**Background**

Builders of machine-tending cells need a six-axis industrial robot arm to load machine tools. It rides on the carriage of their existing floor track and serves machines on every side of it. Their own fitters keep the cells running for years, far from any service depot.

**Goals**

- Carry 10 kg at the tool flange, tool included, with its centre of mass up to 100 mm ahead of the flange and 50 mm off its axis.
- Bring the wrist centre 1.45 m out from the base's vertical axis, turn a full circle, and reach 1.0 m behind without turning the base.
- Move the base, shoulder and elbow axes at 150°/s or more, and the wrist axes at 300°/s or more.
- Return to a taught point within 0.1 mm.
- Turn the flange 360° each way with air and four signal wires at the tool.
- Come with a two-finger air gripper for parts up to 1.5 kg, with 15 mm stroke.
- Know its position at switch-on after three months off.
- Let a person free one axis at a time with the drives off and 24 V present.
- Let fitters change any motor on site.

**Constraints**

- 1,500 arms a year.
- At most 280 kg with gripper; foot within 720 × 540 mm.
- The carriage has M16 threads at (214, 0) and (−140, ±198) mm from the base's axis, the rear two with 35 mm guide sleeves.
- Tool flange to ISO 9409-1-40-4-M6; safety to ISO 10218-1.
- 400 V supply, 0.6 kW mean draw, IP54, 5 to 45 °C.
- The maker is a medium-sized machine builder with welding, sheet-metal work, machining, gear cutting, heat treatment, plastics moulding, painting and electronics assembly. It buys castings, forgings, extrusions and standard machine elements. It cannot grind gear flanks or nitride.

The designer's answer:

## What 10 kg at full stretch asks of each axis

The links are 150 mm forward to the shoulder, 700 mm to the elbow, 600 mm to the wrist centre and 65 mm to the flange: 150 + 700 + 600 = 1,450 mm. I estimate 15 kg for the lower arm and 38 kg for the upper arm, centred 0.1 m ahead of the elbow.

- Axis 2, arm level: 9.81 × (10 × 1.465 + 15 × 0.35 + 38 × 0.8) = 493 N m.
- Axis 3: 9.81 × (10 × 0.765 + 38 × 0.1) = 112 N m.
- Axes 4 and 5: the load lies 172 mm from the wrist centre, so 17 N m.
- Axis 6: 98 N × 0.05 m = 5 N m. Through the tilt gears 5 × 14/23 = 3 N m of it also loads axis 5, which needs 19 N m in the worst pose.

| Axis | Ratio | Static need, N m | Rated / peak, N m | Motor × ratio | Brake × ratio | Speed, °/s |
|---|---|---|---|---|---|---|
| 1 | 118 | none | 600 / 1,200 | 639 | 947 | 180 |
| 2 | 118 | 493 | 600 / 1,200 | 639 | 947 | 180 |
| 3 | 88 | 112 | 195 / 400 | 210 | 280 | 185 |
| 4 | 36 | 17 | 43 / 90 | 47 | 54 | 385 |
| 5 | 25 | 19 | 22 / 32 | 32 | 32 | 400 |
| 6 | 41 | 5 | 7 / 10 | 26 | 13 | 460 |

The drives hold axes 5 and 6 below what their motors could give. Axis 1 only accelerates: about 80 kg m², its motor's rotor included, reaches full speed in 0.21 s at 1,200 N m.

## Four choices that set the layout

| Question | Taken | Weighed against it | Why that loses |
|---|---|---|---|
| Main reducers | Spur trains round a hollow axle | Motor and strain-wave unit in line | They fill the joint's centre, so the harness must loop outside |
| Wrist motors | In the elbow, driving through the forearm | On the wrist | 2.7 kg moved out 0.6 m adds 16 N m to axes 2 and 3 |
| Lower arm | One leg, on the right | A fork | Its left leg must pass outside motor 2, which ends 272 mm from the middle |
| Stop of axis 1 | Buffer that slides 24° each way | Fixed buffer | 48° of the full circle is lost |

## Taking out play without grinding flanks

The slow meshes of axes 1 to 4 have teeth tapered by 1.25° or 1.5° a flank. A wave spring behind each intermediate shaft pushes its pinion into the wedge. Each mesh can follow by 2.5 mm, which closes up to 2 × tan 1.5° × 2.5 = 0.13 mm.

At rest, only the motor's mesh keeps play. On axes 1 and 2 that is 0.08 mm / 46 mm / 28.8 = 0.06 mrad, or 0.09 mm in all at 1.45 m.

The last mesh of axes 1 and 2 is 17:111, module 2.5. At 1,200 N m it carries 8,650 N, and over the 28 mm of unrelieved flank the pinion's root sees about 410 MPa. So the pinions are case-hardened. The wheels are hobbed in tempered steel and only their teeth are induction-hardened, which keeps the discs true.

Crossed roller bearings carry the outputs: 120 × 180 × 25 on axes 1 and 2, 80 × 120 × 16 on axes 3 and 4. Four 8 mm spring pins back up the screws of each main final wheel.

## A wrist fed by two concentric shafts

Belts of 18:90 teeth drive the shafts. Equal spur gears pass the motion to two bevel pinions of 10 teeth, each on a 50-tooth wheel. One wheel tilts the body; the other drives the flange through a 14:23 bevel pair. A profile shift of 0.6 keeps the contact off the small pinion's sharply curved root. Shims set the bevel meshes.

## Pieces and processes at 1,500 a year

| Pieces | Material | Process |
|---|---|---|
| Base, shoulder case, forearm | Ductile iron | Sand cast over cores, machined |
| Lower arm, elbow housing | Aluminium A356-T6 | Sand cast over cores, milled |
| Gear covers, axis 4 and wrist housings | Aluminium A356-T6 | Gravity die cast, milled |
| Cable cover, hood, rear cover | Aluminium A356-T6 | Gravity die cast, milled, drilled |
| Lower arm cover | ABS | Injection moulded |
| Tilt body, wrist covers, clamp rings, pillars | Aluminium 6061-T6 | Turned |
| Bearing cap, motor plates, connector plate, button guard, gripper plate, hose bracket and fingers | Aluminium 6061-T6 | Laser cut, drilled; the fingers' seats, not in the model yet, milled |
| Spur wheels of axes 1 to 4 | 42CrMo4 | Turned or forged, hobbed |
| Axles, trunnion, tool flange | 42CrMo4 | Turned, ground |
| Pinion shafts, wrist gears, spindle | 16MnCr5 | Turned, hobbed or milled, case-hardened |
| Wrist shafts, spacer | C45 | Turned, shafts ground |
| Forearm seal rings | 100Cr6 | Turned, hardened, ground |
| Cable liners | Acetal | Turned |
| Bottom plate, buffer plates and guard, nut plates, keeper | Sheet or plate steel | Laser cut |
| Gaskets | Cell rubber | Die cut |
| Two boards | FR4 | Placed, soldered |

Iron sits low in the arm, where its mass costs no holding torque, and in the slim forearm, where it is over twice as stiff as aluminium. Castings have 2° of draft on most walls and 3 mm of stock on machined faces.

Motors, bearings, seals, belts, pulleys, buffers, the notice at the buttons, gripper and rotary feed-through are bought.

## Wires and air through the middle as far as the elbow

The harness, with the air line in it, runs through 50 mm and 40 mm liners in the axles of axes 1 to 3 and is held on both sides of each of these joints. At the elbow it twists 155° each way. Over the whole 525 mm free length that is 295°/m; if only the 260 mm nearest the axis twists, it is 596°/m. At the base, 180° each way gives 321°/m over 560 mm, or 692°/m if only 260 mm twists. The signal cables bear 600.

From the elbow on, the tool's hose hangs in a loop outside, with air and four wires in it. It ends on the rotary feed-through, so axis 6 cannot wind it up.

One board reads six resolvers. Its AA cell, about 2.4 Ah at 0.4 mA, counts turns for some 6,000 h with the cabinet off. A second board frees one brake while its own button and an enable button are both held. The buttons lie 5 mm down in wells.

## Building it and opening it again

1. Fit board, earth bar and buffer in the base.
2. Build each main train in the open on its cover, then close it into the shoulder case on sealant.
3. Join base and shoulder; add motors 1 and 2 and the lower arm.
4. Fit axis 3's train and motor in the elbow housing. Build forearm, wrist, motors 4 to 6 and belts as one bench unit, and slide it in.
5. Mount the upper arm, lay the harness, close the covers, test for leaks, fill with oil and calibrate.

Motors 1 and 2 unscrew from outside and motor 3 comes out under the hood. Motors 4 to 6 come out with the forearm unit, held by eight screws. A worn cable liner means parting its joint.

## Check against the brief

- **10 kg with the stated offsets:** met in holding torque, where axis 2 needs 493 of 600 N m and axis 5 needs 19 of 22. Life of gears and bearings is to be tested.
- **Reach 1.45 m, full circle:** met, 1,450 mm and ±180°.
- **1.0 m behind:** met, 1,150 mm.
- **Speeds:** met, 180°/s against 150°/s and 385°/s against 300°/s at the slowest. With all three wrist axes at full speed in the worst sense, motor 6 would need 5,140 of its 5,000 rpm, so the controller then slows all three by 3%, which leaves the slowest 373°/s.
- **0.1 mm repeatability:** missed where the load on axis 5 reverses, otherwise to be tested. Axis 5 has about 2.7 mrad of play, 0.18 mm at the flange, which shows if the load reverses. So the wrist's spur and bevel meshes must be sprung free of play too; the spring forces have to be worked out, and they cost friction and wear.
- **Flange turn with services:** met, ±400° on axis 6 against ±360°. The hose's loop is to be tested over the full ±200° of axis 4, which carries it round the forearm.
- **Gripper:** stroke met, 20 mm against 15 mm. Grip missed at axis 1's peak torque, otherwise to be tested: 2 × 100 N × 0.2 = 40 N against 15 N of weight. The worst pose is lower arm upright, forearm level, where I estimate 15 + 6 + 3 = 24 kg m² for shoulder with rotor, arm, and gripper with part. The part, 1.05 m out, then also pulls sideways with 1.5 × 1.05 × 1,200 / 24 = 79 N, with its weight √(79² + 15²) = 80 N, and could fly off, so the fingers need seats shaped to the part, a pair for each kind. Their outlines have to be worked out from the buyer's parts, which the brief doesn't name.
- **Three months off:** met by calculation, 250 days.
- **Freeing one axis:** met for axes 1 to 3 and 6, missed for axes 4 and 5. Freeing axis 4 also moves axes 5 and 6, and freeing axis 5 also turns the flange, because the other motors stay held. Can the buyer live with that, since the cure is motors on the wrist? Freed at axis 2 or 3, the arm drops until a button is let go, so a notice glued on above the buttons says to prop or sling it first.
- **Motor change on site:** met, with the arm propped first, since the brakes sit in the motors.
- **Mass:** met, 252 kg with gripper, of 280 kg allowed.
- **Foot:** met, 648 × 484 mm within 720 × 540 mm, on the carriage's three threads and two sleeves.
- **Tool flange:** met, four M6 threads and a 6 mm pin hole on a 40 mm circle, round a 25 mm recess.
- **400 V:** met, all six motors are wound for it. **0.6 kW, IP54, 5 to 45 °C:** to be tested.
- **ISO 10218-1:** missed at the stops of axes 1 to 3, otherwise to be tested. At full speed and reach axis 1's stop must take 80 × 3.14² / 2 = 394 J, but its buffer takes 350 J at half its length. On axis 2 the arm and load, about 48 kg m², bring 48 × 3.14² / 2 = 237 J and their weight adds 493 × 0.15 = 74 J, so 311 J meet a damper for 270 J. On axis 3 the same sum gives 32 + 12 = 44 J against 45 J, and the motor's rotor and the upper arm's own inertia take it over. All three need larger buffers or lower top speeds.
- **1,500 a year:** the processes suit it, with no flank ground and nothing nitrided; not costed.

Weak spots still open:

- If only 260 mm of the harness turns, it has almost no margin in twist at the elbow and none at the base. There it must be led anew, so that at least 180 / 600 = 0.30 m turns freely.
- At peak torque the tapered flanks push a main pinion shaft back with about 155 N against its spring's 110 N, so play may open for a moment. The other sprung shafts of axes 1 to 4 fall short too, so all need stronger springs, whose friction and wear have to be worked out.
- Gear runout after hardening is unproven, so the first gears are roll-tested.
- The shoulder case is thick at motor 1's shaft hole and at its joint flanges; the first castings are X-rayed there.
- A 10 kg load held at the finger tips, over 300 mm from the wrist centre, would overload axis 5. That is beyond the brief's 100 mm, so the manual's load diagram has to rule it out.

The model that follows still lacks the changes to wrist, fingers, harness, wave springs and the stops of axes 1 to 3, and each of them holds up its release.

design.py (build123d, millimetres) builds the pieces and their assembly, and ends with product, the parts list, where each made piece names the folder of its shop programs. Its other words: bodies: what moves as one, the first standing still; joins: how the copies of a body hold; joints: a tree, each at 0 in the pose drawn; couples: gears, screws, belts and cables; followers: pushed along until they touch; order: each copy with the way it comes from, and how far; show: about six seconds of the product at work; stands: false if it is held, hung or bolted down; mounted: what a wall, door or bench holds; pushed: stays until it is moved on; yearly: how many are made in a year; spec: the ratings, loads, sizes and flows of such a product; drives: what moves each axis; tools: tool points with their payload; harnesses: wires and cables with their ends, holds and runs, cut to length; tolerances: datums, sizes and fits that matter, by piece. Part 1 of 6:

FILE: design.py
"""Six-axis industrial arm, 10 kg at 1.45 m, with a two-finger gripper and its hose.

Each link has a frame of its own: X forward, Y to the robot's left, Z up, with the arm stretched out level.
Each gearbox has one too: Z along the joint's axis, from the output face toward the motor.
"""
import math
from bisect import bisect
from functools import cache
from itertools import accumulate
from typing import NamedTuple

from build123d import *


# ---------------------------------------------------------------- kinds of sizes

CENTRE = [(0, 0)]
PITCH = {3: 0.5, 4: 0.7, 5: 0.8, 6: 1.0, 8: 1.25, 10: 1.5, 12: 1.75, 16: 2.0}  # ISO 261, coarse
TAP_DRILL = {3: 2.5, 4: 3.3, 5: 4.2, 6: 5.0, 8: 6.8, 10: 8.5, 12: 10.2, 16: 14.0}
CLEARANCE = {3: 3.4, 4: 4.5, 5: 5.5, 6: 6.6, 8: 9.0, 10: 11.0, 16: 18.5}  # ISO 273
COUNTERBORE = {3: 6.5, 4: 8, 5: 10, 6: 11, 8: 15, 10: 18, 16: 36}
CAP_HEAD = {3: (5.5, 2.5), 4: (7, 3), 5: (8.5, 4), 6: (10, 5), 8: (13, 6), 10: (16, 8), 16: (24, 14)}  # ISO 4762: head, key


class Bolts(NamedTuple):
    """A screwed joint. The plane is the tapped face, with Z toward the heads, which bear at grip above it."""
    plane: Plane
    points: list
    size: int
    grip: float
    length: int

    def seen_from(self, frame):
        return self._replace(plane=Plane(frame.location * self.plane.location))

    def under(self, gasket):
        return self._replace(plane=self.plane.offset(-gasket), grip=self.grip + gasket)

    def heads(self, frame):
        return [frame * self.plane.location * Pos(x, y, self.grip) for x, y in self.points]


class Facing(NamedTuple):
    """A milled face: what stands above the plane inside the outline comes off."""
    plane: Plane
    circles: list
    grow: float = 4


class Seat(NamedTuple):
    """Round pockets whose floor is the plane. Those that fit something are finished, and have a lead-in at mouth."""
    plane: Plane
    points: list
    d: float
    height: float
    mouth: float = 0


class Drilled(NamedTuple):
    """Holes down from the plane, reamed or tapped if that is given."""
    plane: Plane
    points: list
    d: float
    depth: float
    reamed: bool = False
    size: float = 0
    pitch: float = 0
    thread: float = 0
    point: float = 140


def tapped(bolts, through=0.0):
    pitch = PITCH[bolts.size]
    thread = math.ceil((through or bolts.length - bolts.grip) + 2 * pitch)
    return Drilled(bolts.plane, bolts.points, TAP_DRILL[bolts.size], thread + 2 * pitch, size=bolts.size, pitch=pitch, thread=thread)


def fine_tapped(plane, points, size, pitch, through):
    return Drilled(plane, points, size - pitch, through + 4 * pitch, size=size, pitch=pitch, thread=through + 2 * pitch)


def cleared(bolts, above=0.0):
    """Clearance holes under the heads, with counterbores or spot faces of that height."""
    seat = bolts.plane.offset(bolts.grip)
    holes = [Drilled(seat, bolts.points, CLEARANCE[bolts.size], bolts.grip + 1)]
    return [Seat(seat, bolts.points, COUNTERBORE[bolts.size], above), *holes] if above else holes


def dowelled(plane, points):
    return Drilled(plane, points, DOWEL, DOWEL_LENGTH / 2 + 1, reamed=True)


class Ring(NamedTuple):
    """A bearing or a shaft seal; inner is the inner ring's share of a bearing's section."""
    name: str
    bore: float
    outside: float
    width: float
    grams: float
    inner: float = 0.32


class Stage(NamedTuple):
    """A pair of spur gears; the wheel's face begins at level. taper: the degrees by which each flank leans along its tooth."""
    module: float
    pinion: int
    wheel: int
    level: float
    width: float
    taper: float = 0

    @property
    def distance(self):
        return self.module * (self.pinion + self.wheel) / 2

    @property
    def top(self):
        return self.level + self.width

    @property
    def middle(self):
        return self.level + self.width / 2

    def crest(self, side):
        """The level where the tapered teeth of the pinion (1) or the wheel (-1) are thickest; beyond it their end is relieved."""
        return self.middle + side * (self.width / 2 - min(self.module, 2))


class Shaft(NamedTuple):
    """A pinion shaft with the seat of the next wheel. key: width, height, length, depth in the shaft (DIN 6885).
    spring: outside, bore, newtons, fitted and free height."""
    bearing: Ring
    collar: float
    seat: float
    key: tuple
    spring: tuple

    @property
    def far_seat(self):
        return self.bearing.width + self.spring[3]


class Output(NamedTuple):
    """A hollow axle in its crossed roller bearing, which begins at level."""
    bearing: Ring
    seal: Ring
    tail_seal: Ring
    bore: float
    level: float
    ring_from: float
    ring_d: float

    @property
    def top(self):
        return self.level + self.bearing.width


class Gearing(NamedTuple):
    """A spur train from the output to the motor, between the faces near and far."""
    output: Output
    stages: tuple
    shafts: tuple
    near: float
    far: float
    tail: float
    motor_face: float

    @property
    def ratio(self):
        return math.prod(s.wheel / s.pinion for s in self.stages)

    @property
    def near_seats(self):
        return [shaft.bearing.width + k * TAKE_UP for k, shaft in enumerate(self.shafts, 1)]

    def centres(self, headings):
        steps = [polar(s.distance, a) for s, a in zip(self.stages, headings)]
        return list(accumulate(steps, lambda p, q: (p[0] + q[0], p[1] + q[1])))


class Motor(NamedTuple):
    """A servo motor: flange face at Z = 0, stator, brake and resolver one behind the other."""
    square: float
    flange: float
    pilot: float
    circle: float
    screw: int
    shaft: float
    stator: float
    brake: float
    length: float

    def bolts(self, plane, length):
        return Bolts(plane, circle_of(4, self.circle, 45), self.screw, self.flange, length)


class Bevel(NamedTuple):
    """A straight bevel gear; its cone's apex is the origin and it lies toward +Z. Shift, addendum and dedendum are in modules."""
    module: float
    teeth: int
    mate: int
    face: float
    shift: float
    addendum: float
    dedendum: float

    @property
    def cone(self):
        return math.atan2(self.teeth, self.mate)

    @property
    def toe(self):
        return 1 - 2 * self.face / (self.module * math.hypot(self.teeth, self.mate))

    def point(self, height, share=1.0):
        """Radius and level of the point so many modules above the pitch cone, at that share of the cone's length."""
        h = (height + self.shift) * self.module
        return (share * (self.module * self.teeth / 2 + h * math.cos(self.cone)), share * (self.module * self.mate / 2 - h * math.sin(self.cone)))


class Stop(NamedTuple):
    """Two urethane dampers against cast lugs of a gear cover, one each side of the way of a peg on the lower arm.
    ends: the peg's angles at the ends of the range; beyond: from there to a damper's middle; lug: inner and outer radius, length."""
    radius: float
    d: float
    length: float
    stud: tuple
    level: float
    ends: tuple
    beyond: float
    lug: tuple

    @property
    def sides(self):
        return [(Rot(0, 0, end + side * self.beyond), side) for end, side in zip(self.ends, (-1, 1))]

    @property
    def seats(self):
        lean = math.tan(math.radians(DRAFT))
        return [Bolts(Plane(turn * Plane((self.radius, side * self.length / 2, self.level), (1, 0, 0), (0, -side, -lean)).location), CENTRE, self.stud[0], 0, self.stud[1])
                for turn, side in self.sides]


class Gland(NamedTuple):
    """A cable gland with an EN 60423 thread."""
    size: int
    flats: float
    height: float
    bore: float
    pitch: float = 1.5
    thread: float = 8

    def cuts(self, plane, through):
        return [Seat(plane, CENTRE, self.size + 8, 8), fine_tapped(plane, CENTRE, self.size, self.pitch, through)]


def polar(radius, angle, about=(0, 0)):
    return (about[0] + radius * math.cos(math.radians(angle)), about[1] + radius * math.sin(math.radians(angle)))


def circle_of(count, diameter, first=0):
    return [polar(diameter / 2, first + 360 * k / count) for k in range(count)]


def grid(xs, ys):
    return [(x, y) for x in xs for y in ys]


def up(z, at=(0, 0)):
    return Plane((*at, z))


def down(z, at=(0, 0)):
    """Looks along -Z: its y is the frame's -y."""
    return Plane((*at, z), (1, 0, 0), (0, 0, -1))


def left(y, x=0, z=0):
    """Looks along +Y: its y is the frame's -z."""
    return Plane((x, y, z), (1, 0, 0), (0, 1, 0))


def right(y, x=0, z=0):
    return Plane((x, y, z), (1, 0, 0), (0, -1, 0))


def ahead(x, y=0, z=0):
    return Plane((x, y, z), (0, 1, 0), (1, 0, 0))


def behind(x, y=0, z=0):
    """Looks along -X: its y is the frame's -z."""
    return Plane((x, y, z), (0, 1, 0), (-1, 0, 0))


def flipped(points):
    """The same places, for the plane that looks the other way."""
    return [(x, -y) for x, y in points]


def turned_over(circles):
    """The same outline, for the plane that looks the other way."""
    return [(x, -y, r) for x, y, r in circles[::-1]]


def wrap(circles, grow=0.0):
    """A band laid anticlockwise round circles (x, y, r; r is negative in a hollow): start, middle and end of each arc."""
    normals = []
    for (x0, y0, r0), (x1, y1, r1) in zip(circles, [*circles[1:], circles[0]]):
        normals.append(math.degrees(math.atan2(y1 - y0, x1 - x0) - math.acos((r0 - r1) / math.hypot(x1 - x0, y1 - y0))))
    arcs = []
    for (x, y, r), a, b in zip(circles, [normals[-1], *normals], normals):
        sweep = (b - a) % 360 if r > 0 else -((a - b) % 360)
        arcs.append([polar(r + grow, a + sweep * f, (x, y)) for f in (0, 0.5, 1)])
    return arcs


def outline(circles, grow=0.0):
    """The face inside that band."""
    if len(circles) == 1:
        x, y, r = circles[0]
        return Face(Wire.make_circle(r + grow, Plane((x, y, 0))))
    arcs, edges = wrap(circles, grow), []
    for arc, following in zip(arcs, [*arcs[1:], arcs[0]]):
        edges += [Edge.make_three_point_arc(*arc), Edge.make_line(arc[2], following[0])]
    return Face(Wire(edges))


def oblong(x0, x1, y0, y1, r):
    return [(x1 - r, y0 + r, r), (x1 - r, y1 - r, r), (x0 + r, y1 - r, r), (x0 + r, y0 + r, r)]


def striker(inner, outer, angle, back, r):
    """The outline of a peg on +X whose flanks face dampers that lie at that angle to each side, back from their middles."""
    a = math.radians(angle)
    return [(x, side * (x * math.sin(a) - back - r) / math.cos(a), r) for x, side in ((outer - r, -1), (outer - r, 1), (inner + r, 1), (inner + r, -1))]


def witness(point, way):
    """One of the two drilled marks that face each other when an axis stands at zero."""
    return Drilled(Plane(point, z_dir=way), CENTRE, 3, 2, point=118)


def spaced(circles, inset, count, first=0.0):
    """Evenly spaced places inside an outline, to whole millimetres."""
    line = outline(circles, -inset).outer_wire()
    return [(round(p.X), round(p.Y)) for p in (line.position_at((k + first) / count) for k in range(count))]


# ---------------------------------------------------------------- axes

SHOULDER_OFFSET, SHOULDER_HEIGHT, LOWER_ARM, FOREARM, FLANGE_OUT = 150, 486.5, 700, 600, 65
RANGES = [(-180, 180), (-90, 150), (-245, 65), (-200, 200), (-115, 115), (-400, 400)]
POSE = [60, 86.5, -60.5, -48, 52, 15]

CARRIAGE = Pos(0, 0, 21)  # the top of the track's carriage, which is left out; the foot bolts reach so far into it
BASE = CARRIAGE * Rot(0, 0, 180)
LINK1 = BASE * Rot(0, 0, POSE[0])
LINK2 = LINK1 * Pos(SHOULDER_OFFSET, 0, SHOULDER_HEIGHT) * Rot(0, POSE[1] - 90, 0)
LINK3 = LINK2 * Pos(LOWER_ARM, 0, 0) * Rot(0, POSE[2] + 90, 0)
LINK4 = LINK3 * Pos(FOREARM, 0, 0) * Rot(POSE[3], 0, 0)
LINK5 = LINK4 * Rot(0, POSE[4], 0)
LINK6 = LINK5 * Rot(POSE[5], 0, 0)

# ---------------------------------------------------------------- shop sizes

DRAFT = 2
STOCK = 3  # on cast faces that are machined
PRESS = 0.03  # a shaft's interference in a steel hub
JOURNAL = 0.01  # k5, on a bearing's journal
CUP_PRESS = 0.03  # R6: a drawn needle cup takes its size and its hold from its bore in light alloy
SQUEEZE = 0.2  # of an O-ring
SLIP = 0.04  # comes off a pilot
LEAD_IN = 0.5
CLAMP_GAP = 0.2  # left under a ring or hub that clamps a bearing
SEAL_LEAD = (2, 5.5)  # ISO 6194: the cone that leads a journal into a lip seal, across and along
SHIM = 0.5  # as drawn; picked from 0.1 to 0.9 in steps of 0.02 until a bevel pair has its play, or a pair of bearings has none
GASKET, GASKET_FREE = 2, 3  # cell rubber, fitted and as cut
# No flank is ground. So the spur wheels are hobbed in steel that is already tempered, and only their teeth are hardened, by induction:
# the cold disc keeps its size. Bores and journals of all gears are ground last, true to the pitch circle
THINNING, BEVEL_THINNING = 0.04, 0.035  # off the teeth of each gear on fixed centres
# The slow stages of axes 1 to 4 have no play: the flanks of each tooth lean toward each other along it, and a wave spring
# pushes the pinion's shaft into the wedge. Only the motor's mesh is left, 0.06 mrad on axes 1 and 2, 0.045 mm each way at full reach.
TAKE_UP = 2.5  # each mesh's room to follow the spring, worth 0.11 to 0.13 mm of backlash; a layshaft has its own and the pinion shaft's
MOTOR_OVERHANG = 1.5  # of a motor's pinion, on the side to which its wheel slides
DOWEL, DOWEL_LENGTH = 6, 16  # ISO 2338
SET_SCREW = 5  # ISO 4026, M4

# ---------------------------------------------------------------- bearings, seals, gears and motors

B6205 = Ring("BEARING 6205", 25, 52, 15, 128)
B6202 = Ring("BEARING 6202", 15, 35, 11, 45)
B6004 = Ring("BEARING 6004", 20, 42, 12, 69)
B6004_SEALED = B6004._replace(name="ball bearing 6004-2RS, 20 x 42 x 12, sealed and greased for life")  # at the forearm's tail, where no oil comes
B7004 = Ring("angular contact ball bearing 7004 AC, 20 x 42 x 12, one of a matched back-to-back pair with 200 N preload", 20, 42, 12, 68)
B6001 = Ring("BEARING 6001", 12, 28, 8, 22)
B6901 = Ring("BEARING 6901", 12, 24, 6, 11)
B6900 = Ring("BEARING 6900", 10, 22, 6, 10)
B6806 = Ring("ball bearing 61806, 30 x 42 x 7", 30, 42, 7, 26, 0.45)
B6808 = Ring("ball bearing 61808, 40 x 52 x 7", 40, 52, 7, 33, 0.45)
NEEDLE = Ring("needle roller bearing HK1012-2RS, 10 x 14 x 12, sealed and greased for life", 10, 14, 12, 4)
PINION_NEEDLE = Ring("needle roller bearing HK1816, 18 x 24 x 16", 18, 24, 16, 18)
TILT_SEAL = Ring("shaft seal 30 x 37 x 4 FKM", 30, 37, 4, 3)
TRUNNION_SEAL = Ring("shaft seal 40 x 47 x 4 FKM", 40, 47, 4, 4)
INNER_SEAL = Ring("shaft seal 10 x 14 x 3 FKM", 10, 14, 3, 0.5)

MAIN_OUTPUT = Output(Ring("crossed roller bearing RB12025, 120 x 180 x 25", 120, 180, 25, 2620, 0.45), Ring("shaft seal 140 x 160 x 13 FKM", 140, 160, 13, 90),
                     Ring("shaft seal 70 x 85 x 8 FKM", 70, 85, 8, 25), bore=56, level=30, ring_from=10, ring_d=224)
ELBOW_OUTPUT = Output(Ring("crossed roller bearing RB8016, 80 x 120 x 16", 80, 120, 16, 700, 0.45), Ring("shaft seal 90 x 110 x 8 FKM", 90, 110, 8, 40),
                      Ring("shaft seal 55 x 68 x 8 FKM", 55, 68, 8, 16), bore=46, level=18, ring_from=4, ring_d=158)

MAIN = Gearing(MAIN_OUTPUT, (Stage(2.5, 17, 111, 66, 32, 1.5), Stage(1.5, 17, 75, 102, 22, 1.25), Stage(1.25, 18, 74, 128, 14)),
               (Shaft(B6205, 32, 33, (8, 7, 18, 4), (51, 43, 110, 4.5, 14)), Shaft(B6202, 20, 21, (6, 6, 12, 3.5), (34, 27, 60, 5.5, 18))), near=62, far=145, tail=102, motor_face=176)
ELBOW = Gearing(ELBOW_OUTPUT, (Stage(2, 17, 83, 43, 24, 1.5), Stage(1.25, 17, 71, 70, 16, 1.5), Stage(1, 17, 73, 89, 10)),
                (Shaft(B6004, 25, 26, (8, 7, 14, 4), (40, 33, 70, 4.5, 14)), Shaft(B6001, 15, 16, (5, 5, 8, 3), (27, 21, 40, 5.5, 18))), near=40, far=102, tail=71, motor_face=121)
ROLL = Gearing(ELBOW_OUTPUT, (Stage(1, 17, 119, 46, 14, 1.25), Stage(0.8, 17, 88, 63, 10)),
               (Shaft(B6900, 13, 14, (5, 5, 8, 3), (21, 17, 25, 3.5, 11)),), near=44, far=75, tail=75, motor_face=90)
AXLE_TAIL, LINER_WALL, LINER_SEAT = 12, 3, 28
# A cable liner's collar is shut into a recess of its axle's flange by the link that is screwed on there
LINER_COLLAR_D, LINER_COLLAR, LINER_RECESS = {MAIN_OUTPUT: 72, ELBOW_OUTPUT: 50}, 3, 3.3

GEARBOX1 = up(143)
GEARBOX2 = left(-104, SHOULDER_OFFSET, SHOULDER_HEIGHT)
GEARBOX3 = left(-156)
GEARBOX4 = behind(181)
HEADINGS1, HEADINGS2, HEADINGS3, HEADINGS4 = (145, 211, 258), (72, -25, 111), (160, 198, 108), (45, 140)  # from each shaft to the next
CENTRES1, CENTRES2, CENTRES3, CENTRES4 = MAIN.centres(HEADINGS1), MAIN.centres(HEADINGS2), ELBOW.centres(HEADINGS3), ROLL.centres(HEADINGS4)

LARGE_MOTOR = Motor(square=104, flange=12, pilot=80, circle=115, screw=8, shaft=19, stator=110, brake=142, length=200)
MIDDLE_MOTOR = Motor(square=80, flange=8, pilot=50, circle=90, screw=5, shaft=14, stator=80, brake=108, length=136)
SMALL_MOTOR = Motor(square=60, flange=7, pilot=50, circle=70, screw=4, shaft=9, stator=70, brake=96, length=116)
SHORT_MOTOR = SMALL_MOTOR._replace(stator=50, brake=76, length=96)
PILOT_HEIGHT, MOTOR_CORD = 3, 1.5  # each motor that stands on an oil room has an O-ring round its pilot, and its own lip seal on its shaft
SOCKETS = {  # mouths of the power and the resolver socket, and the way that the plugs come out
    LARGE_MOTOR: ([(-40, -66, 157), (-40, -66, 185)], (-1, 0, 0)),
    MIDDLE_MOTOR: ([(-12, -30, 120), (12, -30, 120)], (0, -1, 0)),
    **{motor: ([(0, side * 11, motor.length + 4) for side in (1, -1)], (0, 0, 1)) for motor in (SMALL_MOTOR, SHORT_MOTOR)}}

# Screws of each output: to the link that it carries, of the clamp ring, and of the final wheel.
FLANGE_BOLTS = {MAIN_OUTPUT: Bolts(down(0), circle_of(10, 110, 18), 10, 20, 35), ELBOW_OUTPUT: Bolts(down(0), circle_of(10, 70, 18), 8, 14, 25)}
RING_BOLTS = {MAIN_OUTPUT: Bolts(down(MAIN_OUTPUT.level + CLAMP_GAP), circle_of(10, 202), 8, 9.5, 25),
              ELBOW_OUTPUT: Bolts(down(ELBOW_OUTPUT.level + CLAMP_GAP), circle_of(8, 140, 22.5), 6, 7.5, 20)}
MAIN_WHEEL_CIRCLE, ELBOW_WHEEL_CIRCLE = 97, 68
WHEEL_BOLTS = {MAIN: Bolts(up(MAIN_OUTPUT.top - CLAMP_GAP), circle_of(8, MAIN_WHEEL_CIRCLE), 10, 21.2, 35),
               ELBOW: Bolts(up(ELBOW_OUTPUT.top - CLAMP_GAP), circle_of(10, ELBOW_WHEEL_CIRCLE), 6, 19.2, 30)}
WHEEL_PINS = {MAIN: (8, 24, circle_of(4, MAIN_WHEEL_CIRCLE, 22.5)), ELBOW: (6, 20, circle_of(5, ELBOW_WHEEL_CIRCLE, 18))}  # size, length, places; they alone bear 4000 and 2000 N m
# The first wheel of axis 4 overhangs the final wheel's screw circle. So the screws stand in two rows of four, each with two pins (1600 N m in all),
# and are driven with a gap between the rows under that wheel
WHEEL_BOLTS[ROLL] = WHEEL_BOLTS[ELBOW]._replace(points=[p for k, p in enumerate(WHEEL_BOLTS[ELBOW].points) if k % 5])
WHEEL_PINS[ROLL] = (*WHEEL_PINS[ELBOW][:2], [p for side in (1, -1) for p in circle_of(2, ELBOW_WHEEL_CIRCLE, side * 54)])
FLANGE_DOWEL = {MAIN_OUTPUT: [(55, 0)], ELBOW_OUTPUT: [(35, 0)]}
FLANGE_WASHERS = {MAIN_OUTPUT: (10.5, 20, 2), ELBOW_OUTPUT: (8.4, 16, 1.6)}  # ISO 7089, 300 HV, where the screws bear on the lower arm
FLANGE_PILOT = 3
RING_PILOT, RING_PILOT_HEIGHT, RING_PLAY, RING_CORD = 7, 2.5, 0.2, 2  # a clamp ring's pilot is so much wider than the bearing, and presses an O-ring
OIL_PLUG = (10, 1.0)  # DIN 908, M10 x 1
CLIP_BAND, CLIP_WIDTH, CLIP_TAB = 2.5, 15, 12  # DIN 3016
WIDE_CLIP, NARROW_CLIP, HOSE_CLIP = 22, 19, 21

# ---------------------------------------------------------------- base

FOOT_R, SKIRT, FOOT_TOP, BASE_WALL = 242, 16, 112, 20
NECK_R, NECK_TOP = 138, 167
BOX_REAR, BOX_FRONT, BOX_TOP = -406, -172, 156
BOX_PLAN = [(-120, -206, 22), (-120, 206, 22), (BOX_REAR + 30, 160, 30), (BOX_REAR + 30, -160, 30)]
FEET, FOOT_SEAT = [(214, 0), (-140, 198), (-140, -198)], 46
FOOT_BOLTS = Bolts(up(0), FEET, 16, FOOT_SEAT, 70)  # the threads and guide sleeves belong to the carriage
FOOT_POCKETS = [[(x, y, 24), (x + 40 * (y == 0), y * 1.2, 24)] for x, y in FEET]
SLEEVE_D, SLEEVE_DEPTH = 35, 14  # 35 H8
FOOT_WASHER = (17, 30, 3)  # ISO 7089
RIM_NOTCH, RIM_NOTCH_FLOOR = oblong(-45, -21, 218, 256, 6), 100
CHANNEL, LUG_WAY, KERB_R, KERB_ANGLE = (143, 184, 114), (151, 176, 122), 202, 46  # inner and outer radius, floor
BUFFER_R, BUFFER_SIZE, BUFFER_PLATE, BUFFER_SWING = 162, (36, 50, 40), (38, 40, 10), 24
GUARD_BOLTS = Bolts(up(BOX_TOP), [polar(KERB_R - 8, 180 + a) for a in (-36, 0, 36)], 6, 3, 12)
BOTTOM_BOLTS = Bolts(down(SKIRT - GASKET), [*(polar(231, side * a) for side in (1, -1) for a in range(13, 114, 25)), *grid([-205], [-204, 204]), *grid([-300], [-190, 190]),
                                            *grid([-395], [-150, -50, 50, 150]), (178, 0), *grid([-128], [-163, 163])], 5, 2, 12)
SLOPE = Plane((-356, 0, 110), (0, -1, 0), (-1, 0, 1))  # the connector face
PANEL_PLAN, PANEL_WINDOW = oblong(-164, 164, -50, 50, 8), oblong(-146, 146, -36, 36, 6)
PANEL_BOLTS = Bolts(SLOPE.offset(GASKET), grid([-156, -52, 52, 156], [-43, 43]), 5, 5, 16)
POWER_AT, SIGNAL_AT, USER_AT, AIR_AT = (-5, 0), (-122, 0), (-85, 16), (-85, -16)
POWER_BOLTS = Bolts(up(PANEL_BOLTS.grip, POWER_AT), grid([-51.5, 51.5], [-16, 16]), 4, 5, 10)  # size 16B housing
POWER_CUTOUT = (86, 35)
BOARD, SPACER = 1.6, 8
BRAKE_BOARD_AT, BRAKE_BOARD_SIZE, BRAKE_BOARD_HOLES = (101, 0), (80, 64), grid([-35, 35], [-27, 27])
BRAKE_BUTTONS, ENABLE_BUTTON = grid([-22, 0, 22], [-17, 17]), (33, 0)  # a brake opens only while its own button and the enable button are both held
BUTTONS = [(BRAKE_BOARD_AT[0] + x, BRAKE_BOARD_AT[1] + y) for x, y in (*BRAKE_BUTTONS, ENABLE_BUTTON)]
BUTTON_GUARD_PLAN, BUTTON_WELL = oblong(57, 149, -31, 31, 6), 16  # ISO 10218-1: each button lies 5 mm down in a finger's well
BUTTON_GUARD_BOLTS = Bolts(up(PANEL_BOLTS.grip), grid([63, 143], [-16, 16]), 4, 10, 16)
NOTICE_PLAN, NOTICE = oblong(62, 146, 34, 48, 2), 0.8  # above the guard: freed at axis 2 or 3, the arm drops
MEASURING_BOARD, MEASURING_BOARD_SIZE, MEASURING_BOARD_HOLES = down(130, (-257, 0)), (80, 170), grid([-35, 35], [-80, 0, 80])
CELL_AT, CELL_PEGS, CELL_PEG = (-24, 21), [(-6, 2.75), (6, 49.23)], 2.64  # Keystone 2460 holder for an AA cell
EARTH_WAYS, EARTH_PITCH, EARTH_WASHER = 10, 5.5, 0.7
EARTH_BOLTS = Bolts(down(76, (-135, -95)), grid([-36, 36], [0]), 6, 3, 12)
PANEL_EARTH = Bolts(down(0), [(49, -28)], 4, 0.5, 6)
BASE_CLIP = Plane((-125, 25, 76), (0, -1, 0), (0, 0, -1))
BASE_BOSSES = [BASE_CLIP, *(EARTH_BOLTS.plane.shift_origin(EARTH_BOLTS.plane.from_local_coords(p)) for p in EARTH_BOLTS.points)]

# ---------------------------------------------------------------- shoulder

CASE_WALL, CASE_FLANGE = 9, 24
CASE_PARTING = -GEARBOX2.origin.Y
CASE_PLAN = [(0, 0, 203), (82, 146, 100)]
CASE_LEFT, CASE_EDGE = 66, 28
DRUM_R, DRUM_TOP, LOBE_TOP = 172, 257, 316
LOBE_PLAN = [(-85, 130, 135), (CENTRES1[2][0], 0, 88), (-20, 0, 36)]
DRUM_PLAN = [(0, 0, DRUM_R), *LOBE_PLAN[:2]]
TRUNK_PLAN = [(0, 0, 100), (-45, 200, 47), (-175, 200, 47), (-175, 92, 47)]
TRUNK_RIGHT, TRUNK_LEFT, HATCH_FACE = -38, 140, 146
HATCH_PLAN = [(0, 0, 86), (-25, 124, 33), (-175, 124, 33), (-175, 92, 33)]
HATCH = GEARBOX2.offset(CASE_PARTING + HATCH_FACE)
HATCH_BOLTS, HATCH_HEIGHT = Bolts(up(0), spaced(HATCH_PLAN, 9, 7), 5, 4, 12), 12
HATCH_RIB, HATCH_RIB_HEIGHT, HATCH_WALL = oblong(-84, -14, -20, 128, 20), 6, 5
EYE_AT, EYE_R, EYE_BORE, EYE_DEPTH = (0, -160), 27, 28, 50
FILLER_AT, FILLER_FACE = (80, -82), 128
COVER_BOLTS1 = Bolts(down(MAIN.near), flipped(spaced(DRUM_PLAN, 12, 12, 0.45)), 8, 12, 25)
COVER_BOLTS2 = Bolts(down(MAIN.near), flipped(spaced(CASE_PLAN, 12, 14, 0.2)), 8, 12, 25)
COVER_DOWELS1, COVER_DOWELS2 = spaced(DRUM_PLAN, 12, 12)[2::6], spaced(CASE_PLAN, 12, 14, 0.7)[3::7]
COVER_JACKS1, COVER_JACKS2 = spaced(DRUM_PLAN, 12, 12)[5::6], spaced(CASE_PLAN, 12, 14, 0.7)[5::7]
MAIN_COVER, ELBOW_COVER = 16, 12
SPOT_FACE = 2  # under the cast skin, where a plug or gland seals
MAGNET_PLUG = Plane((*polar(LOBE_PLAN[0][2] - SPOT_FACE, 57, LOBE_PLAN[0]), 244), z_dir=(*polar(1, 57), 0))
LEVEL_PLUG = Plane((*polar(LOBE_PLAN[1][2] - SPOT_FACE, 190, LOBE_PLAN[1]), 292), z_dir=(*polar(1, 190), 0))  # the oil covers the motor's mesh and wets the upper bearings
FILL_PLUG = up(308, (-110, 225))
DRAIN_PLUG1, DRAIN_PLUG2 = (down(MAIN.near - MAIN_COVER + 1, place) for place in ((-85, 205), (100, 198)))
# The sheathed cables of motors 1 and 2 leave the cable room through glands, which seal and grip them
POWER_GLAND, SIGNAL_GLAND = Gland(16, 19, 25, 10), Gland(12, 15, 22, 6.5)
GLAND_WALLS = [(Plane((2, 100, 475), (0.728, 0, 0.686), (-0.686, 0, 0.728)), (-8, 24)), (left(TRUNK_LEFT, 0, 296), (112, 80))]
GLANDS = [[(kind, Plane(wall.location * Pos(x, 0, -SPOT_FACE))) for kind, x in zip((POWER_GLAND, SIGNAL_GLAND), places)] for wall, places in GLAND_WALLS]
SHOULDER_CLIP = Plane((78, 84, 392), (-1, 0, 1), (0, 1, 0))
# The lug runs through a channel behind the base's neck. There it pushes a loose buffer along, and against the channel's end,
# so that axis 1 has its whole turn. At half their length the buffers take 350, 270 and 45 J on axes 1, 2 and 3.
LUG_FLANKS, LUG_DROP = striker(152, 167, BUFFER_SWING, BUFFER_SIZE[1] / 2 + BUFFER_PLATE[2], 4), 64
LUG_PLAN = [LUG_FLANKS[0], (111, 0, 60), *LUG_FLANKS[1:]]
PEG_ANGLE2 = 28
STOP2 = Stop(150, 40, 45, (8, 14), 21, tuple(end - PEG_ANGLE2 - 90 for end in RANGES[1]), 17, (128, 172, 42))

# ---------------------------------------------------------------- lower arm: X along it, Y toward its back, Z outward

ARM_FRAME = right(GEARBOX2.origin.Y)
ARM_PARTING, ARM_WALL, ARM_FACE = 92, 11, 129
ARM_HEAD = up(GEARBOX2.origin.Y - GEARBOX3.origin.Y, (LOWER_ARM, 0))
ARM_ROWS = [(x, y0, y1, z0, 126, 5, ARM_PARTING) for x, y0, y1, z0 in (
    (-112, -112, 112, 24), (10, -111, 113, 24), (80, -86, 116, 28), (150, -52, 118, 38), (260, -38, 115, 50),
    (450, -46, 105, 56), (600, -72, 96, 56), (690, -91, 92, 56), (792, -92, 92, 56))]
ARM_ENDS = dict(start=(112, "z"), end=(92, "z"))
ARM_COVER_PLAN = [(0, 0, 85), (220, -216, -200), (400, -918, -900), (LOWER_ARM, 0, 64), (230, 35, 55)]
ARM_WINDOWS = [[(0, 0, 68)], [(180, 34, 32), (270, 34, 32)], [(470, 24, 28), (550, 16, 28)], [(LOWER_ARM, 0, 47)]]
ARM_COVER_WALL, ARM_COVER_HEIGHT = 3, 14
ARM_COVER_RIM, ARM_COVER_EDGE, ARM_COVER_ROOT = 14, 8, 2  # the flange's width, and the radii at the top and the foot of the raised middle
ARM_COVER_BOLTS = Bolts(up(0), spaced(ARM_COVER_PLAN, 8, 20), 5, ARM_COVER_WALL, 12)
ARM_CLIPS = [Plane((235, 44, 76), (0, -1, 0)), Plane((470, 36, 80), (0, -1, 0))]
ARM_EARTH = up(76, (284, 42))

# ---------------------------------------------------------------- elbow: rows run along X, with the link's Z as their y

ELBOW_FRONT, ELBOW_REAR, ELBOW_WALL = GEARBOX4.origin.X - ROLL.far, -222, 7
ELBOW_ROWS = [(x, z0, z1, -half, half, 4.5, 0) for x, z0, z1, half in (
    (ELBOW_REAR - STOCK, -118, 104, 104), (-150, -120, 116, 110), (-20, -120, 118, 110), (ELBOW_FRONT + STOCK, -120, 118, 110))]
ELBOW_CASE_PLAN = [(0, 0, 104), (*CENTRES3[2], 45), (*CENTRES3[1], 57)]
ELBOW_TRAIN_PLAN = [(*CENTRES3[0], 49), (*CENTRES3[2], 28), (*CENTRES3[1], 40)]
COVER_BOLTS3 = Bolts(down(ELBOW.near), flipped(spaced(ELBOW_CASE_PLAN, 8, 10, 0.9)), 6, 6, 20)
COVER_DOWELS3 = spaced(ELBOW_CASE_PLAN, 8, 10, 0.62)[::5]
COVER_JACKS3 = spaced(ELBOW_CASE_PLAN, 8, 10, 0.4)[4::5]
STOP3 = Stop(94, 25, 20, (6, 8), 14.5, tuple(90 - end for end in RANGES[2][::-1]), 12.5, (83, 100.5, 14))
ELBOW_PLUG = down(ELBOW.near - ELBOW_COVER + 1, (-162, 66))
HOOD_PLAN, HOOD, HOOD_HEIGHT = oblong(-217, -96, 0, 118, 12), left(112), 32
HOOD_WINDOW = oblong(-208, -110, 12, 108, 16)
HOOD_BOLTS = Bolts(up(0), grid([-208, -105], [9, 109]), 5, 22, 30)
SIDE_PAD = oblong(-80, 70, -56, 52, 14)
EQUIPMENT_HOLES = Bolts(HOOD, [(50, -44), (8, -26), (54, 38)], 8, 0, 10)
ELBOW_CLIP = Plane((-46, HOOD.origin.Y, 30), (2, 0, 1), (0, 1, 0))
OUTLETS = [(-178, -66), (-150, -40)]  # user wiring and air
OUTLET_PAD = [(*p, 17) for p in OUTLETS]
TIE_BAR, TIE_BAR_D = (-112, 2), 14
TIE_OFFSET, TIE_LEVEL = (TIE_BAR_D + NARROW_CLIP) / 2, 55  # a post on the left wall holds the harness on axis 3, so that it twists right across the housing
REAR_WINDOW = oblong(-84, 84, -84, 98, 50)
REAR_ROWS = [(x, z0, z1, -half, half, n, 0) for x, z0, z1, half, n in (
    (ELBOW_REAR - 24, -102, 84, 87, 4), (ELBOW_REAR - 20, -110, 94, 96, 4.2), (ELBOW_REAR - 10, -116, 101, 102, 4.4), (ELBOW_REAR + STOCK, -118, 104, 104, 4.5))]
REAR_BOLTS = Bolts(behind(ELBOW_REAR), spaced(REAR_WINDOW, -8, 6, 0.3), 5, 4, 12)
NOSE_ROWS = [(x, z0, z1, -half, half, n, 0) for x, z0, z1, half, n in (
    (ELBOW_FRONT - STOCK, -120, 118, 110, 4.5), (116, -119, 117, 109, 4.3), (127, -113, 112, 106, 3.4), (137, -103, 103, 102, 2.3))]
NOSE_R = 98
NOSE_BOLTS = Bolts(ahead(ELBOW_FRONT), [(-97, -40), (-97, 30), (-84, 88), (88, 86), (97, 25), (67, -106), (-40, -107), (-78, -85)], 6, 13, 25)
NOSE_DOWELS = [(-96, -5), (97, 55)]
NOSE_PLUG = down(-112, (116, 30))  # drains axis 4, and fills it with the forearm turned over
MOTOR_PLATE_PLAN = [(*CENTRES4[0], 50), (40, 97, 10), (-8, 97, 10), (0, 0, 78), (4, -92, 10), (60, -40, 24)]
FRONT_WINDOW = [(*CENTRES4[0], 52), (40, 97, 12), (-8, 97, 12), (0, 0, 80), (-54, -86, 17), (4, -92, 13), (62, -82, 17)]
MOTOR_PLATE_BOLTS = Bolts(up(ROLL.far), [(-48, -54), (54, -50), (91, 58), (62, 90), (-26, 76), (-63, 33)], 5, ROLL.motor_face - ROLL.far, 25)
MOTOR_PLATE_DOWELS = [(-30, -68), (83, 10)]
BELT_PITCH, BELT_WIDTH, SMALL_TEETH, LARGE_TEETH, BELT_SPAN = 3, 15, 18, 90, 76.1  # HTD 330-3M
PULLEY_FACE, LARGE_HUB, SMALL_HUB, PULLEY_KEY, PULLEY_SHAFT, MOTOR_FLAT = 16, 10, 19, (3, 3, 12, 1.8), 45, 1
BELT_MOTORS = [polar(BELT_SPAN, a) for a in (-118, -55)]
BELT_LEVELS = (100, 119)
PILLAR, CARRIER, PILLAR_SPIGOT = 50, 6, (9, 2.5)
CARRIER_PLAN = [(76, -14, 9), (-64, -31, 6), (-58, -90, 10), (4, -92, 10), (66, -85, 10)]
BELT_SLIDE, NUT_PLATE = 1.5, 4  # each motor slides along its own belt, and is clamped to the carrier by a nut plate
CARRIER_BOLTS = Bolts(up(ROLL.far), [CARRIER_PLAN[k][:2] for k in (0, 1, 3)], 5, ROLL.motor_face - ROLL.far + PILLAR + CARRIER, 80)

# ---------------------------------------------------------------- forearm and wrist, from the wrist centre

WRIST_JOINT = -130
FOREARM_ROOT = GEARBOX4.origin.X - FOREARM
FOREARM_ROWS = [(x, -z, z, -y, y, n, 0) for x, y, z, n in (
    (FOREARM_ROOT - STOCK, 62, 62, 2), (-402, 55, 55, 2), (-375, 52, 52, 2), (-215, 51, 51, 2), (-188, 57, 55, 2.2), (-162, 68, 58, 2.6), (WRIST_JOINT + STOCK, 69, 58, 2.8))]
FOREARM_ROOM = [(x, -z, z, -y, y, n, 0) for x, y, z, n in (
    (-410, 44, 44, 2), (-375, 46, 46, 2), (-215, 45, 45, 2), (-186, 51, 42, 2.2), (-160, 63, 35, 2.6), (WRIST_JOINT + 30, 64, 34, 2.8))]
FOREARM_PAD, FOREARM_PAD_HOLES = left(58, -248), grid([-17.5, 17.5], [0])  # for a hose holder
WRIST_ROWS = [(x, -z, z, -y, y, n, 0) for x, y, z, n in (
    (WRIST_JOINT - STOCK, 69, 58, 2.8), (-120, 66, 58, 2.8), (-98, 58, 55, 3), (-55, 57, 50.5, 3), (-15, 55, 49, 3))]
BARREL_R, BARREL_HALF, SLOT_HALF, SLOT_END = 58, 66, 27.5, -60
PAD_HOLES, RIB_RISE = grid([-67], [-17.5, 17.5]), 7
WRIST_BOSSES = grid([-104], [-33, 33])
WRIST_PLUG, WRIST_PLUG_ANGLE = ahead(53, 0, 50), 106
OIL_WAYS, OIL_WAY = [(44, 22), (-44, -22)], 9  # from the spur gears' room to each cheek
BULKHEAD = (33, 50)  # behind the wrist joint
WRIST_BOLTS = Bolts(ahead(WRIST_JOINT), grid([-15, 15], [-46, 46]), 8, 24, 35)
WRIST_DOWELS = [(34, 42), (-32, -43)]
CHEEK_BORE, CHEEK_FLOOR, WRIST_COVER_D, WRIST_COVER_SEAT = 77, 43, 96, 60
WRIST_COVER_BOLTS = Bolts(up(0), circle_of(4, 85, 30), 3, 3, 10)
TILT_R, TILT_HALF, TILT_FLAT = 53, 26, 42
PINION_OFFSET = 40
WRIST_SPUR = Stage(1, 40, 40, 5, 8)
SIDE_GEAR_LENGTH = 29
# The pinion's long addendum keeps the contact off its sharply curved root: 1180 MPa at the rated 22 N m of axis 5.
BEVEL_PINION, BEVEL_WHEEL = Bevel(1.5, 10, 50, 9, 0.6, 0.9, 1.05), Bevel(1.5, 50, 10, 9, -0.6, 0.9, 1.05)
CROSS_GEAR, SPINDLE_GEAR = Bevel(1.6, 14, 23, 7, 0.2, 0.8, 1.0), Bevel(1.6, 23, 14, 7, -0.2, 0.8, 1.0)
WHEEL_BACK, PINION_NEEDLE_FROM, SPINDLE_BACK, TRUNNION_END = 55, 62, 18, 45
SMALL_KEY, CROSS_KEY = (3, 3, 8, 1.8), (4, 4, 8, 2.5)
FLANGE_KEY = SMALL_KEY  # leaves wall round the spindle's screw
TILT_PILOT, TILT_PILOT_D, TRUNNION_PILOT_D = 23, 25, 38  # tilt wheel and trunnion bear on the floors of their pilots' seats
CHEEK_SEAL, TILT_LEAD_D = SLOT_HALF + 1, 27.5  # ISO 6194: both journals are cones up to their seals, which they enter against the lip
TILT_BOLTS = Bolts(right(-TILT_PILOT), [polar(8, a) for a in (80, 180, 280)], 6, 26, 35)  # behind the spindle gear's room
TILT_PINS, SPRING_PIN = [polar(8.5, a) for a in (130, 230)], 4  # spring pins, which carry the torque of axis 5
TRUNNION_BOLTS = Bolts(up(TILT_PILOT), [polar(16, a) for a in (60, 120, 240, 300)], 3, TRUNNION_END - TILT_PILOT, 30)
CAP_SIZE, CAP_BOLTS = (52, 56, 12), Bolts(up(0), grid([-19, 19], [-22, 22]), 4, 7, 16)  # the heads pass the tool flange
FLANGE_D, FLANGE_THICK, FLANGE_RECESS, FLANGE_SEAT, FLANGE_WASHER = 50, 9, (25, 6), 14, 52  # ISO 9409-1-40-4-M6
TOOL_BOLTS, TOOL_DOWEL = Bolts(up(FLANGE_OUT), circle_of(4, 40, 45), 6, 8, 16), [(0, 20)]

# ---------------------------------------------------------------- gripper: Z out of the flange, the jaws part along X

ADAPTER_D, ADAPTER_TOP, TOOL_PLATE = 58, 105, 10
SWIVEL_D, SWIVEL_PORTS = 82, grid([-11, 11], [22])  # the adapter leads air and signals through, so that the hose doesn't wind up with axis 6
SWIVEL_BOLTS = Bolts(down(87), grid([-35.5, 35.5], [0]), 4, 10, 16)
STAY_PIN, STAY_LENGTH = 6, 40  # four pins straddle the bearing cap
STAY_PINS = [(18 * along, side * (CAP_SIZE[1] + STAY_PIN + 0.6) / 2) for along, side in ((1, 1), (-1, 1), (-1, -1), (1, -1))]
BRACKET_PLAN = [(86, -12, 10), (97, 10, 10), *((*p, 8) for p in STAY_PINS[:2]), (-22, 0, 20), *((*p, 8) for p in STAY_PINS[2:])]
TOOL_CLIP = Plane((*BRACKET_PLAN[1][:2], SWIVEL_BOLTS.plane.origin.Z), (-1, -2, 0))
TOOL_PLATE_PLAN = [(52, -12, 8), (52, 12, 8), (0, 0, 32), (-52, 12, 8), (-52, -12, 8), (0, 0, 32)]
TOOL_PLATE_BOLTS = Bolts(up(ADAPTER_TOP), grid([0], [-23, 23]), 5, TOOL_PLATE, 16)
GRIPPER_SIZE, GRIPPER_FOOT = (64, 34, 68), ADAPTER_TOP + TOOL_PLATE
GRIPPER_BOLTS = Bolts(down(GRIPPER_FOOT), grid([-18, 18], [0]), 6, 3.5, 16)
VALVE_BOLTS = Bolts(up(GRIPPER_FOOT), grid([-46, 46], [-14, 14]), 4, 5, 12)
JAW_SIZE, JAW_OPEN, JAW_TRAVEL = (16, 12, 41), 21, 10
JAW_SLIDE, JAW_LANE, JAW_SHOE = 48, 7.5, 4  # the two jaws' T-slides run side by side through the whole body
FINGER_BOLTS = Bolts(up(0), [(0, 18), (0, 28)], 5, 10, 20)
FINGER_PINS = [(0, 10), (0, 36)]  # spring pins carry the grip's moment, 670 N on each at most
FINGER_SHAPE = [(-10, 5, 2), (11, 5, 2), (11, 115, 20), (-3, 155, 2), (-10, 155, 2)]

# ---------------------------------------------------------------- lofted bodies

def cross_section(x, y0, y1, z0, z1, n, mid, slope, side):
    """The outline across X at x: y0 to y1 wide at height mid, z0 to z1 high. n: 2 an ellipse, 3 full, 6 nearly square; (above, below) if they differ. Both halves lean in from mid by slope, the draft."""
    y, half, edges = (y0 + y1) / 2, (y1 - y0) / 2, []
    for high, power in zip((z1 - mid, z0 - mid), n if isinstance(n, tuple) else (n, n)):
        if abs(high) < 1e-6:
            edges.append(Edge.make_line((x, y1, mid), (x, y0, mid)))
            continue
        lean = min(slope * abs(high), 0.6 * half)
        turns = [k * math.pi / 400 for k in range(401)]
        rise = [abs(math.sin(t)) ** (2 / power) if 0 < k < 400 else 0 for k, t in enumerate(turns)]
        fine = [Vector(x, y + (half - lean * r) * math.copysign(abs(math.cos(t)) ** (2 / power), math.cos(t)), mid + high * r) for t, r in zip(turns, rise)]
        run = [0, *accumulate((b - a).length for a, b in zip(fine, fine[1:]))]
        spots = [(bisect(run, s := run[-1] * k / 12) - 1, s) for k in range(1, 12)]
        points = [fine[0], *(fine[i] + (fine[i + 1] - fine[i]) * ((s - run[i]) / (run[i + 1] - run[i])) for i, s in spots), fine[-1]]
        ways = [Vector(0, -lean, way * high).normalized() * (run[-1] / 12) for way in (1, -1)]
        edges.append(Edge.make_spline(points, ways, parameters=list(range(13)), scale=False))
    return Wire([edges[side < 0], Edge.make_line((x, y0, mid), (x, y1, mid))] if side else edges)


def rounded(s, depth, how):
    """Rows that close the end s over depth: a "dome", a barrel about "y" or "z" (which narrows at its tip, for draft), or "flat" with an edge of that radius."""
    x, y0, y1, z0, z1, n, mid = s
    y, out = (y0 + y1) / 2, []
    for f in (0.12, 0.2, 0.3, 0.4, 0.5, 0.6, 0.7, 0.8, 0.87, 0.93, 0.97, 0.99, 1):
        fy, fz = {"dome": (f, f), "y": (1, f), "z": (f, 1 - (1 - f) ** 4 * 1.3), "flat": (1, 1)}[how]
        edge = abs(depth) * (1 - f) * (how == "flat")
        out.append((x + depth * (1 - math.sqrt(1 - f * f)), y + (y0 - y) * fy + edge, y + (y1 - y) * fy - edge, mid + (z0 - mid) * fz + edge, mid + (z1 - mid) * fz - edge, n, mid))
    return out


def even(rows):
    """Rows at even steps, on curves that pass through the given ones and never overshoot them: a loft through uneven sections bulges."""
    flat = [(*r[:5], *(r[5] if isinstance(r[5], tuple) else (r[5], r[5])), r[6]) for r in rows]
    steps = [math.hypot(b[0] - a[0], max(abs(v - u) for u, v in zip(a[1:5], b[1:5]))) for a, b in zip(flat, flat[1:])]
    rates = [[(v - u) / h for u, v in zip(a, b)] for a, b, h in zip(flat, flat[1:], steps)]
    slopes = [rates[0], *([2 * p * q / (p + q) if p * q > 0 else 0 for p, q in zip(a, b)] for a, b in zip(rates, rates[1:])), rates[-1]]
    out, count = [], min(max(round(sum(steps) / 15), 20), 40)
    for i in range(count):
        s, k = i * sum(steps) / (count - 1), 0
        while k < len(steps) - 1 and s > steps[k]:
            s, k = s - steps[k], k + 1
        t, h = s / steps[k], steps[k]
        r = [(1 + 2 * t) * (1 - t) ** 2 * a + t * (1 - t) ** 2 * h * p + t * t * (3 - 2 * t) * b + t * t * (t - 1) * h * q for a, b, p, q in zip(flat[k], flat[k + 1], slopes[k], slopes[k + 1])]
        out.append((*r[:5], (r[5], r[6]), r[7]))
    return out

def laid(rows, wall, start, end, past):
    rows = [(*r[:5], r[5] if len(r) > 5 else 2.5, r[6] if len(r) > 6 else (r[3] + r[4]) / 2) for r in rows]
    if wall:
        slope = lambda k, i: (rows[min(k + 1, len(rows) - 1)][i] - rows[max(k - 1, 0)][i]) / (rows[min(k + 1, len(rows) - 1)][0] - rows[max(k - 1, 0)][0])
        rows = [(r[0], *(r[i] + wall * math.hypot(1, slope(k, i)) * (1 if i % 2 else -1) for i in range(1, 5)), *r[5:]) for k, r in enumerate(rows)]
    for way, how in ((1, start), (-1, end)):
        first, rest = (rows[0], rows[1:]) if way > 0 else (rows[-1], rows[-2::-1])
        first = (first[0] + way * (wall if how else -past * bool(wall)), *first[1:])
        rows = ((rounded(first, way * max(how[0] - wall, 1), how[1]) if how else [first]) + rest)[::way]
    return even(rows)


def body(rows, wall=0.0, start=None, end=None, side=0, past=1.0, draft=1.5, at=Plane.XY):
    """A smooth solid along X through rows (x, y0, y1, z0, z1, n, mid); n and mid may be left off; mid = z0 (a flat bottom) is for solid bodies with square or dome ends only.
    start, end: (depth, "dome", "y", "z" or "flat") closes that end inside the first or last x, round or with an edge radius, and the next row lies further in than depth; None cuts it square and leaves it open.
    With wall: the room inside, which runs past an open end. side: 1 or -1 gives only what lies above or below mid; a room then reaches 1 past it, so that a half shell is the one less the other. at: where X, Y and Z lie."""
    rows = [(*r[:6], r[6] - side * bool(wall)) for r in laid(rows, wall, start, end, past)]
    near = [(rows[max(k - 1, 0)], rows[min(k + 1, len(rows) - 1)]) for k in range(len(rows))]
    steep = [min(math.hypot(1, max(abs(b[1] - a[1]), abs(b[2] - a[2])) / (b[0] - a[0])), 4) for a, b in near]
    return Solid.make_loft([at * cross_section(*r, math.tan(math.radians(draft)) * s, side) for r, s in zip(rows, steep)])


# ---------------------------------------------------------------- features

def block(plane, circles, height, edge=0.0, draft=DRAFT, grow=0.0):
    """A drafted prism on an outline, with its far edge rounded; a negative height goes against the plane's Z."""
    with BuildPart() as part:
        extrude(outline(circles, grow), abs(height), taper=draft)
        if edge:
            fillet(part.edges().group_by(Axis.Z)[-1], edge)
        if height < 0:
            mirror(about=Plane.XY, mode=Mode.REPLACE)
    return plane * part.part


def turned(profile, plane=Plane.XY):
    """A profile of (radius, level) revolved about the plane's Z; a third number rounds that corner."""
    with BuildPart() as part:
        with BuildSketch(Plane.XZ) as sketch:
            Polygon(*[p[:2] for p in profile], align=None)
            for r, z, radius in (p for p in profile if len(p) == 3):
                fillet(sketch.vertices().sort_by_distance((r, z, 0))[0], radius)
        revolve(axis=Axis.Z)
    return plane * part.part


def slab(plane, circles, height, grow=0.0):
    return block(plane, circles, height, draft=0, grow=grow)


def pitched(shape, plane, angle=1.05):
    """What lies under a ridge roof along the plane's X: draft for a face that the parting crosses."""
    for side in (1, -1):
        shape = shape.split(Plane(plane.location * Rot(side * angle, 0, 0)), Keep.BOTTOM)
    return shape


def stepped(start, outside, inside=()):
    """The profile of a turned piece from lists of (diameter, level where it ends), with a lead-in at each outer corner.
    A third item (across, along) ends that step in a cone."""
    def side(steps):
        corners = []
        for (d, end, *cone), begin in zip(steps, [start, *(s[1] for s in steps)]):
            corners += [(d / 2, begin), *([(d / 2, end - cone[0][1]), (d / 2 - cone[0][0], end)] if cone else [(d / 2, end)])]
        return list(dict.fromkeys((round(r, 6), round(z, 6)) for r, z in corners))
    return broken(side(outside) + side(inside or [(0, outside[-1][1])])[::-1])


def broken(corners):
    """An anticlockwise profile with its square outer corners chamfered."""
    profile = []
    for a, b, c in zip([corners[-1], *corners], corners, [*corners[1:], corners[0]]):
        u, v = Vector(b) - Vector(a), Vector(c) - Vector(b)
        size = LEAD_IN if min(u.length, v.length) > 2 * LEAD_IN else 0.2
        if b[0] > 0 and min(u.length, v.length) > size and u.normalized().cross(v.normalized()).Z > 0.9999 and abs(u.X * u.Y) < 1e-9:
            profile += [tuple(Vector(b) - u.normalized() * size)[:2], tuple(Vector(b) + v.normalized() * size)[:2]]
        else:
            profile.append(b)
    return profile


def cutter(cut):
    """The solid that one hole or seat takes away."""
    r = cut.d / 2
    if isinstance(cut, Seat):
        lead = [(r, cut.mouth - LEAD_IN), (r + LEAD_IN, cut.mouth)] if cut.mouth else []
        return turned([(0, 0), (r, 0), *lead, *([(r, cut.mouth)] if 0 < cut.mouth < cut.height else []), (r, cut.height), (0, cut.height)])
    mouth = [(r, -cut.thread), (cut.size / 2, -cut.thread), (cut.size / 2, 1)] if cut.size else [(r, 1)]
    return turned([(0, -cut.depth - r / math.tan(math.radians(cut.point / 2))), (r, -cut.depth), *mouth, (0, 1)])


def machine(*cuts):
    """Takes faces, seats and holes off the part that is being built."""
    tools = []
    for cut in cuts:
        if isinstance(cut, Facing):
            extrude(cut.plane * outline(cut.circles, cut.grow), STOCK + 0.5, dir=cut.plane.z_dir, mode=Mode.SUBTRACT)
        else:
            tool = cutter(cut)
            tools += [cut.plane.location * Pos(*p) * tool for p in cut.points]
    if tools:
        add(tools, mode=Mode.SUBTRACT)


def flank(module, teeth, radii, shift, thicker):
    """(radius, angle from the tooth's middle) along an involute of 20 degrees; it is radial under the base circle."""
    pressure = math.radians(20)
    base = module * teeth / 2 * math.cos(pressure)
    half = (math.pi / 2 + 2 * shift * math.tan(pressure) + thicker / module) / teeth + math.tan(pressure) - pressure
    rolls = [math.acos(min(1.0, base / r)) for r in radii]
    return [(r, math.degrees(half - math.tan(a) + a)) for r, a in zip(radii, rolls)]


def tooth_gap(module, teeth, root, tip, shift, thicker, ridge=0.0):
    """The outline of one tooth space, on the X axis. ridge: what two cuts side by side leave in the middle of its root."""
    low = max(root, module * teeth / 2 * math.cos(math.radians(20)))
    side = [polar(r, 180 / teeth - a) for r, a in flank(module, teeth, [root, *(low + (tip - low) * (k / 5) ** 1.5 for k in range(6))], shift, thicker)]
    floor = Edge.make_three_point_arc(side[0], (root + ridge, 0), flipped(side)[0]) if ridge else Edge.make_line(side[0], flipped(side)[0])
    edges = [floor, Edge.make_three_point_arc(side[-1], (tip, 0), flipped(side)[-1])]
    for points in (side, flipped(side)):
        edges.append(Edge.make_spline([Vector(p) for p in points[1:]]) if teeth < 35 else Edge.make_three_point_arc(points[1], points[4], points[6]))
        if low > root:
            edges.append(Edge.make_line(*points[:2]))
    return Wire(edges)


def wedge(stage, level):
    """How much thicker a tapered pinion's teeth are at that level, and its wheel's thinner."""
    return 2 * math.tan(math.radians(stage.taper)) * (level - stage.middle)
